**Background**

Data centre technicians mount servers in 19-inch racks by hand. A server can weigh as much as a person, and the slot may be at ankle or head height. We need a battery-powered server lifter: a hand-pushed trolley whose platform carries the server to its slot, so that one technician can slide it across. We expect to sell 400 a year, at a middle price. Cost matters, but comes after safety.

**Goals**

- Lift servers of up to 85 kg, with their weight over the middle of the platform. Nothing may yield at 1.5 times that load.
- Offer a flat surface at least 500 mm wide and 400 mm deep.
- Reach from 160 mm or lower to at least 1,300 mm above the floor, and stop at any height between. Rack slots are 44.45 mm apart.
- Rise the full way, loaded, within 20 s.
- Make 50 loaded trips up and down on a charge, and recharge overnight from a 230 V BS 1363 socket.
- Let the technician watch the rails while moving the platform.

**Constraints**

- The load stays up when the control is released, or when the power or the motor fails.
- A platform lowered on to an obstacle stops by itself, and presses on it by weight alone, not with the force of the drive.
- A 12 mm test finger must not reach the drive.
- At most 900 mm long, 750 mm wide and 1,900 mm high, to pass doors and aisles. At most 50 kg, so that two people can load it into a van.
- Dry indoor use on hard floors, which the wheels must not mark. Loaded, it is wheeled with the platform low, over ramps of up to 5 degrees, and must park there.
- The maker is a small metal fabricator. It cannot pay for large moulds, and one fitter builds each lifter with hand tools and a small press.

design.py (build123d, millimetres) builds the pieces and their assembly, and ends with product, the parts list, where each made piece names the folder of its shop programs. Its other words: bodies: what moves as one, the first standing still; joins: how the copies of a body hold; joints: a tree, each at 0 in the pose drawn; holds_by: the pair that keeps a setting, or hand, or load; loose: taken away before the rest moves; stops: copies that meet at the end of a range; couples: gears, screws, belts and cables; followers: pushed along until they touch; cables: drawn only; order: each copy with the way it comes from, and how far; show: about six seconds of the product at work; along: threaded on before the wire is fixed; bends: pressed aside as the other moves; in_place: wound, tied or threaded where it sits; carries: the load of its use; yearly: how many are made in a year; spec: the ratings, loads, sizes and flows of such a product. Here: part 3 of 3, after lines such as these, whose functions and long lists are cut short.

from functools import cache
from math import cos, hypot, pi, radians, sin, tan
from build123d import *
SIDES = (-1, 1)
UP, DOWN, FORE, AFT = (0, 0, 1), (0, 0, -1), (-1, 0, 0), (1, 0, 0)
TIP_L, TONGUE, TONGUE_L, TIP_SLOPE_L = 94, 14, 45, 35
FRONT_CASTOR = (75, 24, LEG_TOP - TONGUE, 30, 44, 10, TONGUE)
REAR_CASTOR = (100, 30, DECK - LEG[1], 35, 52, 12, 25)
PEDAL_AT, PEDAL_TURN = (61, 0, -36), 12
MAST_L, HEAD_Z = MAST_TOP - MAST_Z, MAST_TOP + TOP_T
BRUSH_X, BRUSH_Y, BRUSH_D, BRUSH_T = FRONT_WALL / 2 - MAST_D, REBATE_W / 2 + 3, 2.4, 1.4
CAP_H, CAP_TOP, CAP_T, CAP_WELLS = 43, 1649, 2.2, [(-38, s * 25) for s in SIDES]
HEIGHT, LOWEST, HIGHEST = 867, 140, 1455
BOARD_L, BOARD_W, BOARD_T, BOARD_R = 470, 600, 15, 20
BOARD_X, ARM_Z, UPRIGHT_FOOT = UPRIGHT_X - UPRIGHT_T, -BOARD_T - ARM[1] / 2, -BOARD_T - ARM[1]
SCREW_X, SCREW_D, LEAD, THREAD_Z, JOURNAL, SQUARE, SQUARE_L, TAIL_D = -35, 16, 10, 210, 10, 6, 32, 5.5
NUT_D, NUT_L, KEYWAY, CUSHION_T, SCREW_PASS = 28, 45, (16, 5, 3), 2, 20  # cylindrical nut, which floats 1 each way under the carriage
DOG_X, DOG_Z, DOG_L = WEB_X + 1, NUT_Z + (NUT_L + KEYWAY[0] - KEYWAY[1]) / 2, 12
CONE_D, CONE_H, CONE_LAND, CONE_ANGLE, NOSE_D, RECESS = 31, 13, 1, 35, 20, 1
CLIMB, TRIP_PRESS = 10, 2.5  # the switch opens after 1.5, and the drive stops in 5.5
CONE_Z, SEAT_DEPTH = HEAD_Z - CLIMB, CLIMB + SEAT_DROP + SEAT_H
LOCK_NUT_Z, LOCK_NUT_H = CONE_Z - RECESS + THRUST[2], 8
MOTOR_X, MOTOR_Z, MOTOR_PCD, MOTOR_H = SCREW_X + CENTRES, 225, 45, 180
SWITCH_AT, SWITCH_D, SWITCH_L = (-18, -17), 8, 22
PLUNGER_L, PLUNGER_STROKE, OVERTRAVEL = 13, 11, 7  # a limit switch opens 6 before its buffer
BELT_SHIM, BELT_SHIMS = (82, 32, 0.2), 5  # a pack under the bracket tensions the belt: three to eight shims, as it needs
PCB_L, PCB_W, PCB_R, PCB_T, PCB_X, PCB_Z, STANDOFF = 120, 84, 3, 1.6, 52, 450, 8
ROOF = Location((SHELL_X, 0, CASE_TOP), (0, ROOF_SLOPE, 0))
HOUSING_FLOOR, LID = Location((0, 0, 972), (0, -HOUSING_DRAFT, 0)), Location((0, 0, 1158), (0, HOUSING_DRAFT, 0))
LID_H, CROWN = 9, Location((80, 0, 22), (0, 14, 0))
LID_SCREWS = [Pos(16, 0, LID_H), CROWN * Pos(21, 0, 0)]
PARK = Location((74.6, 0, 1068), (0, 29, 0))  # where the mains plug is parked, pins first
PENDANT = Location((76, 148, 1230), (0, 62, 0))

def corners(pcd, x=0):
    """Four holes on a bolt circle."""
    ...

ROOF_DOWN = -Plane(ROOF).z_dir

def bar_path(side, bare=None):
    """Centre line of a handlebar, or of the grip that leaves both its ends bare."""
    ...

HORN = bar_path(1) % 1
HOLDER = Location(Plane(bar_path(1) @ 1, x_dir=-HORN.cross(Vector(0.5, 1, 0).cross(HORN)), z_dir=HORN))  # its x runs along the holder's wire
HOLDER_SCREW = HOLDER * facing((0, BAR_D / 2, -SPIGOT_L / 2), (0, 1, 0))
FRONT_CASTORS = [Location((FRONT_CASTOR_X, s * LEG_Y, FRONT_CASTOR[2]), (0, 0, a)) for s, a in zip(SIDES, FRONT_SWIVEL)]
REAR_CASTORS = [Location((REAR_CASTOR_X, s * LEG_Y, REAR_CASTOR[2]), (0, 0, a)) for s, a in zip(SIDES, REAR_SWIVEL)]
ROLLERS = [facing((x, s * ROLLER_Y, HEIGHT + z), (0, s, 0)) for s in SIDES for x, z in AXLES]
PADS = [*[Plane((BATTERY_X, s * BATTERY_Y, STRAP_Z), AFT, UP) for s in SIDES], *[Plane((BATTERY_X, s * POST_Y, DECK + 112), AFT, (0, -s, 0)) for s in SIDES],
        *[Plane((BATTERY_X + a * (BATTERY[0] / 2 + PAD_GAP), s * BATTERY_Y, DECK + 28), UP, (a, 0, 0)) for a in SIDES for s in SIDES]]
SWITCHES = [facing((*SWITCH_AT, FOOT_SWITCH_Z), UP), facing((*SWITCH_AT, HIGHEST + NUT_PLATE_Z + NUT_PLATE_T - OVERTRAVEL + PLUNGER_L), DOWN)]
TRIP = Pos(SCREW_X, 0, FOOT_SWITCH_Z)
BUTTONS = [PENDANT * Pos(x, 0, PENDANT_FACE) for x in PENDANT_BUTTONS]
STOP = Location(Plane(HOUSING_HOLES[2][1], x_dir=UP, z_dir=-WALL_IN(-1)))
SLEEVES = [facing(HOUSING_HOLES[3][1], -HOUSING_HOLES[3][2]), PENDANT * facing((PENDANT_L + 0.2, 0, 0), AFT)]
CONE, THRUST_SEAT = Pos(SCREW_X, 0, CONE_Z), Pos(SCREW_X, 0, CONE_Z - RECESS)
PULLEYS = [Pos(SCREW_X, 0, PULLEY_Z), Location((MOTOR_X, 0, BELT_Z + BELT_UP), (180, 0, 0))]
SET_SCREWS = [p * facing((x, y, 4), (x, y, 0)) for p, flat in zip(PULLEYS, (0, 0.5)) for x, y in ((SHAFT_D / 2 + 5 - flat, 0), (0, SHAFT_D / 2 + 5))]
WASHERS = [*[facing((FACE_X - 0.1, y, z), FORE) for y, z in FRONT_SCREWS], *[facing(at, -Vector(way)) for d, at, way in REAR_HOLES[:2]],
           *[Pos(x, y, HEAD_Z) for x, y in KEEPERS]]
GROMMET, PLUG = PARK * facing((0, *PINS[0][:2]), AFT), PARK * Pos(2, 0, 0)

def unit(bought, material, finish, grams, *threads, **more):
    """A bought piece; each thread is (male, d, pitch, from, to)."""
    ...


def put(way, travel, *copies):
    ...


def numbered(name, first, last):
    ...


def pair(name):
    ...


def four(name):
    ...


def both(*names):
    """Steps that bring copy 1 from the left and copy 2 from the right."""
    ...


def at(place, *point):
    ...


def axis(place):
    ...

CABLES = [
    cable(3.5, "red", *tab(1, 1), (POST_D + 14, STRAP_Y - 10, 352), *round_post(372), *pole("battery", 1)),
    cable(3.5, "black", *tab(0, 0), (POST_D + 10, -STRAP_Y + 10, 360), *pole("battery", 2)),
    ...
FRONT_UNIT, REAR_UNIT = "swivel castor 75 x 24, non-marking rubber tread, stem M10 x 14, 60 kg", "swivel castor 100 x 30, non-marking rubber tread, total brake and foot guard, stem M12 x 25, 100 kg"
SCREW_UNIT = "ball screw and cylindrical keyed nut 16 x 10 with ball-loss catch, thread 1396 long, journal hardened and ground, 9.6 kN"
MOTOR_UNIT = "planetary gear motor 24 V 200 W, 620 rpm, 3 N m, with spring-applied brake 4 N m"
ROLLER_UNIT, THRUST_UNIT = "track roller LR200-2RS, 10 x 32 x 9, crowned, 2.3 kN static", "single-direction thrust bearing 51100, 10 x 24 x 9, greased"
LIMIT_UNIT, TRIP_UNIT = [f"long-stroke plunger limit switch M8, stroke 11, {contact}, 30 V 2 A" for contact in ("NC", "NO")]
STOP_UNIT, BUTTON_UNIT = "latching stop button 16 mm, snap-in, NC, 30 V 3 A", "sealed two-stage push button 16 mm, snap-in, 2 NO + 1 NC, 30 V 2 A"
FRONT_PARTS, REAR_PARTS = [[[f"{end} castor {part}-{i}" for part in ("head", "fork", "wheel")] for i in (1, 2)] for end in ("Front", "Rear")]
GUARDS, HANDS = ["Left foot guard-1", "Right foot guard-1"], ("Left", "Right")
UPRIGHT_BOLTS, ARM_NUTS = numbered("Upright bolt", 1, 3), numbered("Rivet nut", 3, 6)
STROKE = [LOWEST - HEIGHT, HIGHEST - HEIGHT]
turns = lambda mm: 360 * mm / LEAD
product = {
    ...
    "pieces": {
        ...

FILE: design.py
        "Front castor head": unit(FRONT_UNIT, "steel", "black plastic", 60, (True, 10, 1.5, (0, 0, 0), (0, 0, TONGUE))),
        "Front castor fork": unit(FRONT_UNIT, "steel", "black plastic", 130),
        "Front castor wheel": unit(FRONT_UNIT, "TPE", "#c4c8ce plastic", 100),
        "Rear castor head": unit(REAR_UNIT, "steel", "black plastic", 90, (True, 12, 1.75, (0, 0, 0), (0, 0, REAR_CASTOR[6]))),
        "Rear castor fork": unit(REAR_UNIT, "PA6-GF30", "black plastic", 230),

        "Rear castor wheel": unit(REAR_UNIT, "TPE", "#c4c8ce plastic", 220),
        "Brake pedal": unit(REAR_UNIT, "PA6-GF30", "#8d97a8 plastic", 15),
        **{f"{hand} foot guard": unit(REAR_UNIT, "PA6-GF30", "#4a4f55 plastic", 30) for hand in HANDS},
        "Ball screw": unit(SCREW_UNIT, "bearing steel", "bright steel", 2100, (True, SCREW_D, LEAD, (0, 0, THREAD_Z), (0, 0, CONE_Z - CONE_H - 1)),
                           (True, JOURNAL, 1, (0, 0, LOCK_NUT_Z - 2), (0, 0, LOCK_NUT_Z + LOCK_NUT_H))),
        "Ball nut": unit(SCREW_UNIT, "bearing steel", "grey steel", 140, (False, SCREW_D, LEAD, (0, 0, 0), (0, 0, NUT_L))),
        "Nut cushion": unit("polyurethane washer 18 x 28 x 2, 90 Shore A", "TPU", "#c9a04a plastic", 0.9),
        "Dog screw": unit("dog-point set screw ISO 4028 M6 x 12", "steel", "blackened steel", 1.6, (True, 6, 1, (0, 0, 3 - DOG_L), (0, 0, 0))),
        "Lock nut": unit("ball-screw lock nut M10 x 1 with locking screw, 16 square, 8 high", "steel", "blackened steel", 10, (False, JOURNAL, 1, (0, 0, 0), (0, 0, LOCK_NUT_H))),
        "Roller clutch": unit("drawn cup roller clutch HF1012, 10 x 14 x 12, 5.3 N m", "bearing steel", "bright steel", 4),
        "Thrust bearing housing washer": unit(THRUST_UNIT, "bearing steel", "bright steel", 7),
        "Thrust bearing shaft washer": unit(THRUST_UNIT, "bearing steel", "bright steel", 13),
        "Roller inner ring": unit(ROLLER_UNIT, "bearing steel", "bright steel", 8),
        "Roller": unit(ROLLER_UNIT, "bearing steel", "bright steel", 34),
        "Brush": unit(f"strip brush, round spine {BRUSH_D}, nylon bristles 11, {MAST_L} long", "PA6", "black plastic", 25, flexible=True),
        "Seam strip": unit("H-section joining trim for 3 mm sheet, flame-retardant PVC, by the metre", "PVC", "#d8dbdf plastic", 50, flexible=True),
        "Motor": unit(MOTOR_UNIT, "steel", "black paint", 2600, *[(False, 5, 0.8, (x, y, 0), (x, y, 11)) for x, y in corners(MOTOR_PCD)]),
        "Motor shaft": unit(MOTOR_UNIT, "steel", "bright steel", 40),
        "Pulley": unit("timing pulley HTD 5M, 16 teeth, 15 mm belt, bore 12", "aluminium 6061", "aluminium", 22, (False, 4, 0.7, (6, 0, 4), (10, 0, 4)), (False, 4, 0.7, (0, 6, 4), (0, 10, 4))),
        "Belt": unit("timing belt HTD 5M, 15 wide, endless, 260 long, 52 teeth", "rubber", "black rubber", 14, flexible=True),
        "Rivet nut": unit("blind rivet nut M5, flat head, sheet 0.5-3, steel", "zinc steel", "zinc steel", 1.96, (False, 5, 0.8, (0, 0, -6.5), (0, 0, -12))),
        "Washer": unit("large or penny washer ISO7093 M4, 12 x 1, zinc steel", "mild steel", "zinc steel", 0.77),
        "Shim": unit("shim ring 12 x 15 x 0.5, steel", "steel", "bright steel", 0.3),
        "Toothed washer": unit("toothed lock washer DIN 6798 A 6.4", "spring steel", "zinc steel", 0.3),
        "Cord clip": unit("nylon cable clamp 5 mm, 10 wide, for M4", "PA6", "black plastic", 0.7),
        "Loom bush": unit("oblong push-in grommet, hole 30 x 9, bore 28 x 7", "rubber", "black rubber", 0.5),
        "Plug grommet": unit("grommet, hole 12, bore 8, panel 2.5", "rubber", "black rubber", 1),
        "Limit switch": unit(LIMIT_UNIT, "brass", "nickel", 9, (True, 8, 1.25, (0, 0, -SWITCH_L), (0, 0, 0))),
        "Limit plunger": unit(LIMIT_UNIT, "stainless steel", "stainless steel", 1),
        "Trip switch": unit(TRIP_UNIT, "brass", "nickel", 9, (True, 8, 1.25, (0, 0, -SWITCH_L), (0, 0, 0))),
        "Trip plunger": unit(TRIP_UNIT, "stainless steel", "stainless steel", 1),
        "Tab boot": unit("fully insulated push-on receptacle 6.3 for 2.5 mm2", "PA6 V0", "black plastic", 1.5),
        "Battery fuse": unit("insulated push-on receptacle 6.3 with mini blade fuse 20 A 32 V", "PA6 V0", "red plastic", 6),
        "Battery": unit("sealed lead-acid battery 12 V 7.2 Ah, 151 x 65 x 94", "ABS", "black plastic", 2300),
        **{f"{seat} pad": unit(f"self-adhesive EPDM foam tape 20 x 6, {length} long", "foam", "black rubber", length / 80) for seat, length in (("Strap", 80), ("Battery", 40))},
        "Charger": unit("enclosed lead-acid charger, fused, 100-240 V in, 24 V 1.8 A out, 50 W", "PC V0", "black plastic", 300),
        "Earth tag": unit("toothed earth tag for a screw of 4 mm, tinned", "brass", "nickel", 0.25),
        "Standoff": unit("male-female hexagon standoff M3 x 8 + 6, 5.5 across flats, brass", "brass", "brass", 1.78, (True, 3, 0.5, (0, 0, -6), (0, 0, -0.75)), (False, 3, 0.5, (0, 0, 2), (0, 0, STANDOFF))),
        "Pendant connector": unit("12 mm panel socket with angled plug, 4 pins, 3 A", "zinc", "nickel", 22, (True, 12, 1, (0, 0, -10), (0, 0, 0))),
        "Connector nut": unit("hex lock nut M12x1, 15 across flats, 2.5 high", "brass", "nickel", 2, (False, 12, 1, (0, 0, 0), (0, 0, 2.5))),
        "End plug": unit("ribbed tube end plug for tube dia. 22 x 2", "polyethylene", "#e4e4e4 plastic", 3),
        "Charge meter": unit("LED battery gauge 24 V, 20 mm, snap-in", "PC", "#7a1c1c plastic", 8),
        "Stop switch": unit(STOP_UNIT, "PA6", "black plastic", 8),
        "Stop button": unit(STOP_UNIT, "PA6", "red plastic", 2),
        "Pendant switch": unit(BUTTON_UNIT, "PA6", "black plastic", 7),
        "Pendant button": unit(BUTTON_UNIT, "PA6", "black plastic", 2),
        "Cord sleeve": unit("strain relief sleeve, hole 8, cord 4", "rubber", "black rubber", 2),
        "Mains sleeve": unit("strain relief sleeve, hole 10, cord 5.5", "rubber", "black rubber", 3),
        "Mains plug": unit("BS 1363 mains plug, 3 A fuse, on a coiled cord", "PVC", "black plastic", 45),
    },
    "bodies": {
        "frame": [],
        "carriage": ["Spine-1", *pair("Cheek"), "Nut plate-1", "Ball nut-1", "Nut cushion-1", "Dog screw-1", *four("Roller axle"), *four("Roller inner ring"), *four("Guide pad"),
                     "Upright-1", *UPRIGHT_BOLTS, "Cross tube-1", "Left arm-1", "Right arm-1", "Platform-1", *four("Platform screw"), *ARM_NUTS],
        "hanger": ["Brake cone-1", "Roller clutch-1", "Thrust bearing housing washer-1"],
        "screw": ["Ball screw-1", "Thrust bearing shaft washer-1", "Lock nut-1"],
        "drive sleeve": ["Drive sleeve-1", *pair("Sleeve bearing inner ring"), "Shim-1", "Pulley-1", *pair("Set screw")],
        "motor shaft": ["Motor shaft-1", "Pulley-2", "Set screw-3", "Set screw-4"],
        "trip plunger": ["Trip plunger-1"],
        **{f"roller {i}": [f"Roller-{i}"] for i in (1, 2, 3, 4)},
        **{f"{end} {part} {i}": [f"{end.title()} castor {part}-{i}", *[GUARDS[i - 1]] * ((end, part) == ("rear", "fork"))] for end in ("front", "rear") for part in ("fork", "wheel") for i in (1, 2)},
        **{f"{name.lower()} {i}": [f"{name}-{i}"] for name in ("Brake pedal", "Limit plunger", "Pendant button") for i in (1, 2)},
        "stop button": ["Stop button-1"],
        "pendant": ["Pendant front-1", "Pendant back-1", "Magnet-1", *pair("Pendant screw"), *pair("Pendant switch"), "Cord sleeve-1"],
        "mains plug": ["Mains plug-1"],
    },
    "joins": [
        # MIG welds of the base, the platform frame and the handle; the spine's lie in the carriage's inside corners, between the pads, and the nut plate's in its notches
        *[[f"{a}-{i}", f"{b}-{i}", "weld"] for a, b in (("Leg end", "Leg rear"), ("Leg riser", "Leg rear"), ("Leg front", "Leg riser"), ("Leg tip", "Leg front")) for i in (1, 2)],
        *[[copy, "Crossmember-1", "weld"] for copy in (*pair("Leg rear"), "Post-1", "Post tie-1", *pair("Battery tray"), *pair("Casing lug"), "Floor plate-1")], ["Casing lug-5", "Floor plate-1", "weld"],
        *[[copy, "Post-1", "weld"] for copy in ("Post tie-1", "Casing lug-3", "Casing lug-4", "Casing stay-1")],
        *[[cheek, other, "weld"] for cheek in pair("Cheek") for other in ("Spine-1", "Nut plate-1")],
        *[[copy, "Cross tube-1", "weld"] for copy in ("Upright-1", "Left arm-1", "Right arm-1")],
        *[[copy, "Fin-1", "weld"] for copy in ("Back plate-1", "Housing stud-1", "Left handlebar-1", "Right handlebar-1")],
        ["Pendant holder-1", "Holder plug-1", "weld"], ["Holder cradle-1", "Pendant holder-1", "weld"],
        *[[f"Roller axle-{i}", other, "press"] for i in (1, 2, 3, 4) for other in (f"Cheek-{(i + 1) // 2}", f"Roller inner ring-{i}")],
        *[[f"Sleeve bearing {race} ring-{i}", seat, "press"] for race, seat in (("inner", "Drive sleeve-1"), ("outer", "Bearing block-1")) for i in (1, 2)],
        ["Brake seat-1", "Top plate-1", "press"], ["Roller clutch-1", "Brake cone-1", "press"],
        *[[f"{cover}-{i}", f"Battery-{i}", "press"] for cover in ("Tab boot", "Battery fuse") for i in (1, 2)],
        *[[strip, "Mast-1", "glue"] for strip in four("Track strip")], ["Magnet-1", "Pendant back-1", "glue"],
        ["Buffer-1", "Foot plate-1", "glue"], ["Buffer-2", "Top plate-1", "glue"], ["Seam strip-1", "Front shell-1", "glue"],
        *[[f"Strap pad-{i}", f"Battery strap-{i}", "glue"] for i in (1, 2)], *[[f"Battery pad-{i}", seat, "glue"] for i, seat in enumerate(["Post-1", "Post-1", *2 * pair("Battery tray")], 1)],
        *[[f"{hand} grip-1", f"{hand} handlebar-1", "press"] for hand in HANDS], ["End plug-1", "Left handlebar-1", "press"],
        *[[nut, "Crossmember-1", "crimp"] for nut in pair("Rivet nut")], *[[nut, f"{hand} arm-1", "crimp"] for nut, hand in zip(ARM_NUTS, 2 * HANDS)],  # their necks fold behind the wall
        ["Stop switch-1", "Housing-1", "snap"], ["Mains sleeve-1", "Housing-1", "snap"], ["Charge meter-1", "Lid-1", "snap"], *[[copy, "Pendant front-1", "snap"] for copy in pair("Pendant switch")],
        ["Plug grommet-1", "Housing-1", "snap"], *[[bush, "Mast-1", "press"] for bush in four("Loom bush")],
    ],
    "joints": [
        # The load is held twice: by the cone at the screw's head, which needs neither belt nor current, and by the motor's brake
        {"name": "motor", "type": "hinge", "on": "frame", "moves": "motor shaft", "at": [MOTOR_X, 0, MOTOR_Z], "axis": DOWN, "range": [turns(mm) for mm in STROKE], "holds_by": ["Motor-1", "Motor shaft-1"]},
        {"name": "sleeve", "type": "hinge", "on": "frame", "moves": "drive sleeve", "at": at(PULLEYS[0]), "axis": DOWN},
        # The cone rests in its seat by the load's weight, and turns in it on the way down
        {"name": "climb", "type": "slide", "on": "frame", "moves": "hanger", "at": at(CONE), "axis": UP, "range": [0, CLIMB], "holds_by": "load"},
        {"name": "screw", "type": "hinge", "on": "hanger", "moves": "screw", "at": at(CONE), "axis": DOWN},
        {"name": "lift", "type": "slide", "on": "hanger", "moves": "carriage", "at": [SCREW_X, 0, HEIGHT], "axis": UP, "range": STROKE},
        {"name": "trip", "type": "slide", "on": "frame", "moves": "trip plunger", "at": at(TRIP), "axis": UP, "range": [TRIP_PRESS - PLUNGER_STROKE, TRIP_PRESS]},
        *[{"name": f"roller {i}", "type": "hinge", "on": "carriage", "moves": f"roller {i}", "at": at(p), "axis": [0, 1, 0]} for i, p in enumerate(ROLLERS, 1)],
        # The castors swivel and turn freely, and the lifter rolls any way on them
        *[joint for end, (d, _, height, trail, *_), places in (("front", FRONT_CASTOR, FRONT_CASTORS), ("rear", REAR_CASTOR, REAR_CASTORS)) for i, p in enumerate(places, 1) for joint in (
            {"name": f"{end} swivel {i}", "type": "hinge", "on": "frame", "moves": f"{end} fork {i}", "at": at(p), "axis": UP},
            {"name": f"{end} wheel {i}", "type": "hinge", "on": f"{end} fork {i}", "moves": f"{end} wheel {i}", "at": at(p, trail, 0, d / 2 - height), "axis": list(Plane(p).y_dir)})],
        # A pedal latches over centre inside its castor, and locks the swivel as well as the wheel
        *[{"name": f"brake {i}", "type": "hinge", "on": f"rear fork {i}", "moves": f"brake pedal {i}", "at": at(p, *PEDAL_AT), "axis": list(Plane(p).y_dir), "range": [0, PEDAL_TURN],
           "holds_by": [f"Brake pedal-{i}", f"Rear castor fork-{i}"]} for i, p in enumerate(REAR_CASTORS, 1)],
        *[{"name": f"limit {i}", "type": "slide", "on": "frame", "moves": f"limit plunger {i}", "at": at(p), "axis": axis(p), "range": [-PLUNGER_STROKE, 0]} for i, p in enumerate(SWITCHES, 1)],
        {"name": "stop", "type": "slide", "on": "frame", "moves": "stop button", "at": at(STOP), "axis": axis(STOP), "range": [-2, 0], "holds_by": ["Stop switch-1", "Stop button-1"]},
        {"name": "take pendant", "type": "slide", "on": "frame", "moves": "pendant", "at": at(PENDANT), "axis": list(-Plane(PENDANT).x_dir), "range": [0, 130], "loose": True},
        {"name": "take plug", "type": "slide", "on": "frame", "moves": "mains plug", "at": at(PARK), "axis": list(Plane(PARK).x_dir), "range": [0, 30], "loose": True, "holds_by": ["Plug grommet-1", "Mains plug-1"]},
        # Half way in for the slow speed, right in for the fast; each button springs back
        *[{"name": name, "type": "slide", "on": "pendant", "moves": f"pendant button {i + 1}", "at": at(BUTTONS[i]), "axis": axis(BUTTONS[i]), "range": [-2, 0], "holds_by": "hand"}
          for i, name in enumerate(("up button", "down button"))],
    ],
    "stops": [{"joint": "lift", "at": STROKE[0], "between": ["Spine-1", "Buffer-1"]}, {"joint": "lift", "at": STROKE[1], "between": ["Nut plate-1", "Buffer-2"]},
              {"joint": "climb", "at": 0, "between": ["Brake cone-1", "Brake seat-1"]}, {"joint": "climb", "at": CLIMB, "between": ["Brake cone-1", "Washer-7"]},
              *[{"joint": f"brake {i}", "at": PEDAL_TURN, "between": [f"Brake pedal-{i}", f"Rear castor wheel-{i}"]} for i in (1, 2)]],
    "couples": [{"follows": "sleeve", "drive": "motor", "between": pair("Pulley"), "belt": "Belt-1"},
                {"follows": "screw", "drive": "sleeve", "ratio": 1, "between": ["Ball screw-1", "Drive sleeve-1"]},
                {"follows": "lift", "drive": "screw", "ratio": LEAD / 360, "between": ["Ball nut-1", "Ball screw-1"]}],
    "followers": [{"joint": "limit 1", "between": ["Limit plunger-1", "Cheek-1"], "toward": 1}, {"joint": "limit 2", "between": ["Limit plunger-2", "Nut plate-1"], "toward": 1},
                  {"joint": "trip", "between": ["Trip plunger-1", "Ball screw-1"], "toward": 1}],
    "bends": [[brush, "Spine-1"] for brush in pair("Brush")],
    "cables": CABLES,
    "order": [
        {"put": ["Crossmember-1"]}, *both("Leg rear", "Leg end", "Leg riser", "Leg front", "Leg tip"),
        put(UP, 40, "Post-1"), put(UP, 40, "Post tie-1"), put(UP, 40, *pair("Battery tray"), *pair("Casing lug"), "Floor plate-1"), put(UP, 40, "Casing lug-5"), put(FORE, 90, "Casing lug-3", "Casing lug-4"), put(UP, 40, "Casing stay-1"),
        put(UP, 20, *pair("Rivet nut")),
        *[put(DOWN, 40, *parts) for parts in FRONT_PARTS], *[put(DOWN, 40, *parts, f"Brake pedal-{i + 1}", GUARDS[i]) for i, parts in enumerate(REAR_PARTS)],
        {"group": "front cover", "steps": [{"put": ["Front shell-1"]}, put(AFT, 20, "Seam strip-1")]}, put(FORE, 60, "@front cover"), put(FORE, 20, *four("Washer")), put(FORE, 20, *four("Casing screw")),
        {"group": "head", "steps": [{"put": ["Top plate-1"]}, put(UP, 25, "Brake seat-1"), put(DOWN, 20, "Buffer-2"), put(DOWN, 30, "Limit switch-2", "Limit plunger-2")]},
        {"group": "cone", "steps": [{"put": ["Brake cone-1"]}, put(UP, 20, "Roller clutch-1")]},
        {"group": "lift", "steps": [
            {"put": ["Spine-1"]}, *both("Cheek"), put(UP, 20, "Nut plate-1"),
            *[put(axis(p), 20, *copies) for i, p in enumerate(ROLLERS, 1) for copies in ([f"Roller axle-{i}"], [f"Roller inner ring-{i}", f"Roller-{i}"], [f"Guide pad-{i}"])],
            put(AFT, 50, "Nut cushion-1"), put(DOWN, 850, "Ball screw-1", "Ball nut-1"), put(FORE, 30, "Dog screw-1"),
            put(UP, 50, "@head"), put(UP, 40, "@cone"), put(UP, 30, "Thrust bearing housing washer-1", "Thrust bearing shaft washer-1"), put(UP, 20, "Lock nut-1"),
            put(UP, 20, "Washer-7", "Washer-8"), put(UP, 20, *pair("Keeper screw"))]},
        {"group": "cartridge", "steps": [
            {"put": ["Bearing block-1"]}, *[put(way, 20, f"Sleeve bearing inner ring-{i}", f"Sleeve bearing outer ring-{i}") for i, way in ((1, DOWN), (2, UP))],
            put(DOWN, 70, "Drive sleeve-1"), put(UP, 40, "Shim-1"), put(UP, 40, "Pulley-1"), *[put(axis(SET_SCREWS[i - 1]), 15, f"Set screw-{i}") for i in (1, 2)]]},
        {"group": "foot", "steps": [{"put": ["Foot plate-1"]}, put(UP, 20, "Buffer-1"), *[put(UP, 30, f"{kind} switch-1", f"{kind} plunger-1") for kind in ("Limit", "Trip")]]},
        {"group": "mast", "steps": [
            {"put": ["Mast-1"]}, put(UP, MAST_L + 10, *four("Track strip"), *pair("Brush holder")), put(AFT, 20, *four("Loom bush")), put(DOWN, 150, "@cartridge"), put(AFT, 25, *pair("Block screw")),
            {"put": ["Belt-1"], "in_place": "threaded"},  # in through the window, and down over the pulley
            put(UP, MAST_L, "@lift"), put(UP, 50, *four("Port screw")), put(DOWN, MAST_L + 10, *pair("Brush")),
            put(DOWN, 50, "@foot"), put(DOWN, 50, *numbered("Port screw", 5, 8)), put(UP, 50, "Cap-1"), put(UP, 30, *pair("Cap screw"))]},
        put(FORE, 100, "@mast"), *[put(AFT, 110, *numbered(name, 1, 6)) for name in ("Toothed washer", "Mast bolt")],
        {"group": "drive", "steps": [{"put": ["Motor bracket-1"]}, put(UP, 80, "Motor-1", "Motor shaft-1"), put(DOWN, 20, *four("Motor screw")), put(DOWN, 40, "Pulley-2"),
                                     *[put(axis(SET_SCREWS[i - 1]), 15, f"Set screw-{i}") for i in (3, 4)]]},
        *[put(AFT, 110, shim) for shim in numbered("Belt shim", 1, BELT_SHIMS)], {"put": ["@drive"], "path": [[0, 0, 32], [130, 0, 0]]}, put(AFT, 110, *four("Bracket bolt")),
        *[{"group": f"strap {i}", "steps": [{"put": [f"Battery strap-{i}"]}, put(DOWN, 20, f"Strap pad-{i}")]} for i in (1, 2)],
        *[put(-p.z_dir, 15, f"Battery pad-{i}") for i, p in enumerate(PADS[2:], 1)],
        put(UP, 50, *pair("Battery")), *[{"put": [f"@strap {i}"], "path": [[0, 0, 145], [130, 0, 0]]} for i in (1, 2)],
        put(UP, 20, *pair("Strap bolt")), *both("Strap screw", "Tab boot", "Battery fuse"),
        put((0, 1, 0), 20, "Charger-1", "Earth tag-1"), put((0, 1, 0), 20, *pair("Charger screw"), "Earth screw-1"), put((0, -1, 0), 15, *four("Standoff")), put((0, -1, 0), 15, "Control board-1"), put((0, -1, 0), 15, *four("Board screw")),
        {"group": "handle", "steps": [
            {"put": ["Fin-1"]}, put(FORE, 20, "Back plate-1"), put((0, 1, 0), 50, "Housing stud-1"), put((0, -1, 0), 30, "Left handlebar-1"), put((0, 1, 0), 30, "Right handlebar-1"),
            *[{"put": [f"{hand} grip-1"], "along": f"{hand} handlebar-1"} for hand in HANDS], put(bar_path(-1) % 1, 20, "End plug-1")]},
        put(AFT, 40, "@handle"), *[{"put": [f"{name}-{i + first}", f"{name}-{i + first + 2}"], "path": [[20, 0, 0], [0, 300 * s, 0]]}
                                   for name, first in (("Toothed washer", 6), ("Handle bolt", 0)) for i, s in enumerate(SIDES, 1)],
        put((0, 1, 0), 40, "Cord clip-1"), put((0, 1, 0), 40, "Clip screw-1"),

        put(DOWN, 200, "Housing-1"), *both("Housing screw"), put(axis(STOP), 30, "Stop switch-1", "Stop button-1"), put(axis(SLEEVES[0]), 15, "Mains sleeve-1"), put(axis(GROMMET), 15, "Plug grommet-1"),

        put(UP, 30, "Lid-1"), *[put(axis(LID * p), 15, f"Lid screw-{i}") for i, p in enumerate(LID_SCREWS, 1)], put(axis(LID * CROWN), 25, "Charge meter-1"), put(Plane(PARK).x_dir, 30, "Mains plug-1"),
        # The casing is shut once the handle's wires have come down the duct to the board and the charger
        {"group": "rear cover", "steps": [{"put": ["Rear shell-1"]}, put(axis(ROOF), 20, "Pendant connector-1"), put(ROOF_DOWN, 20, "Connector nut-1")]},
        put(AFT, 200, "@rear cover"), *[put(axis(WASHERS[i - 1]), 30, f"{name}-{i}") for i in (5, 6) for name in ("Washer", "Casing screw")],
        {"group": "holder", "steps": [{"put": ["Holder plug-1"]}, put(Plane(HOLDER).x_dir, 20, "Pendant holder-1"), put(Plane(PENDANT).y_dir, 40, "Holder cradle-1")]}, put(HORN, 40, "@holder"), put(axis(HOLDER_SCREW), 15, "Holder screw-1"),
        {"group": "pendant back", "steps": [{"put": ["Pendant back-1"]}, put(axis(PENDANT), 25, "Magnet-1")]},
        {"group": "pendant", "steps": [{"put": ["Pendant front-1"]}, *[put(axis(PENDANT), 30, f"Pendant switch-{i}", f"Pendant button-{i}") for i in (1, 2)],
                                       *[put(-Vector(axis(PENDANT)), 25, *copies) for copies in (["Cord sleeve-1"], ["@pendant back"], pair("Pendant screw"))]]},
        put(-Plane(PENDANT).x_dir, 130, "@pendant"),
        {"group": "table", "steps": [{"put": ["Cross tube-1"]}, put(AFT, 20, "Upright-1"), put(FORE, 30, "Left arm-1", "Right arm-1"),
                                     put(UP, 20, *ARM_NUTS), put(UP, 20, "Platform-1"), put(UP, 40, *four("Platform screw"))]},
        put(FORE, 40, "@table"), put(FORE, 40, *UPRIGHT_BOLTS),
    ],
    "show": [{"move": {"brake 1": PEDAL_TURN, "brake 2": PEDAL_TURN}, "seconds": 0.4}, {"move": {"down button": -2}, "seconds": 0.2},
             {"move": {"motor": turns(STROKE[0])}, "seconds": 1.8, "steady": True}, {"move": {"down button": 0, "up button": -2}, "seconds": 0.3},
             {"move": {"motor": turns(STROKE[1])}, "seconds": 3.2, "steady": True}, {"move": {"up button": 0}, "seconds": 0.2}],
    "carries": [{"on": ["Platform-1"], "newtons": 834}],  # wheeled with the load low: at full load and height it tips sideways at 9 degrees
    "spec": {
        "size": [None, BOARD_W, CAP_TOP], "grams": 44200, "volts": 24, "watts": 170, "rated_kg": 85, "mates": [["Mains plug-1", "BS 1363"]],
        "work": [{"drive": "motor", "by": "motor", "out": "lift", "travel": HIGHEST - LOWEST, "newtons": 834, "rated": 3000}],
        "loads": [{"on": "Platform-1", "newtons": 834, "way": DOWN, "at": [BOARD_X - BOARD_L / 2, 0, HEIGHT]},
                  *[{"on": f"{hand} handlebar-1", "newtons": 250, "way": FORE} for hand in HANDS]],
    },
}
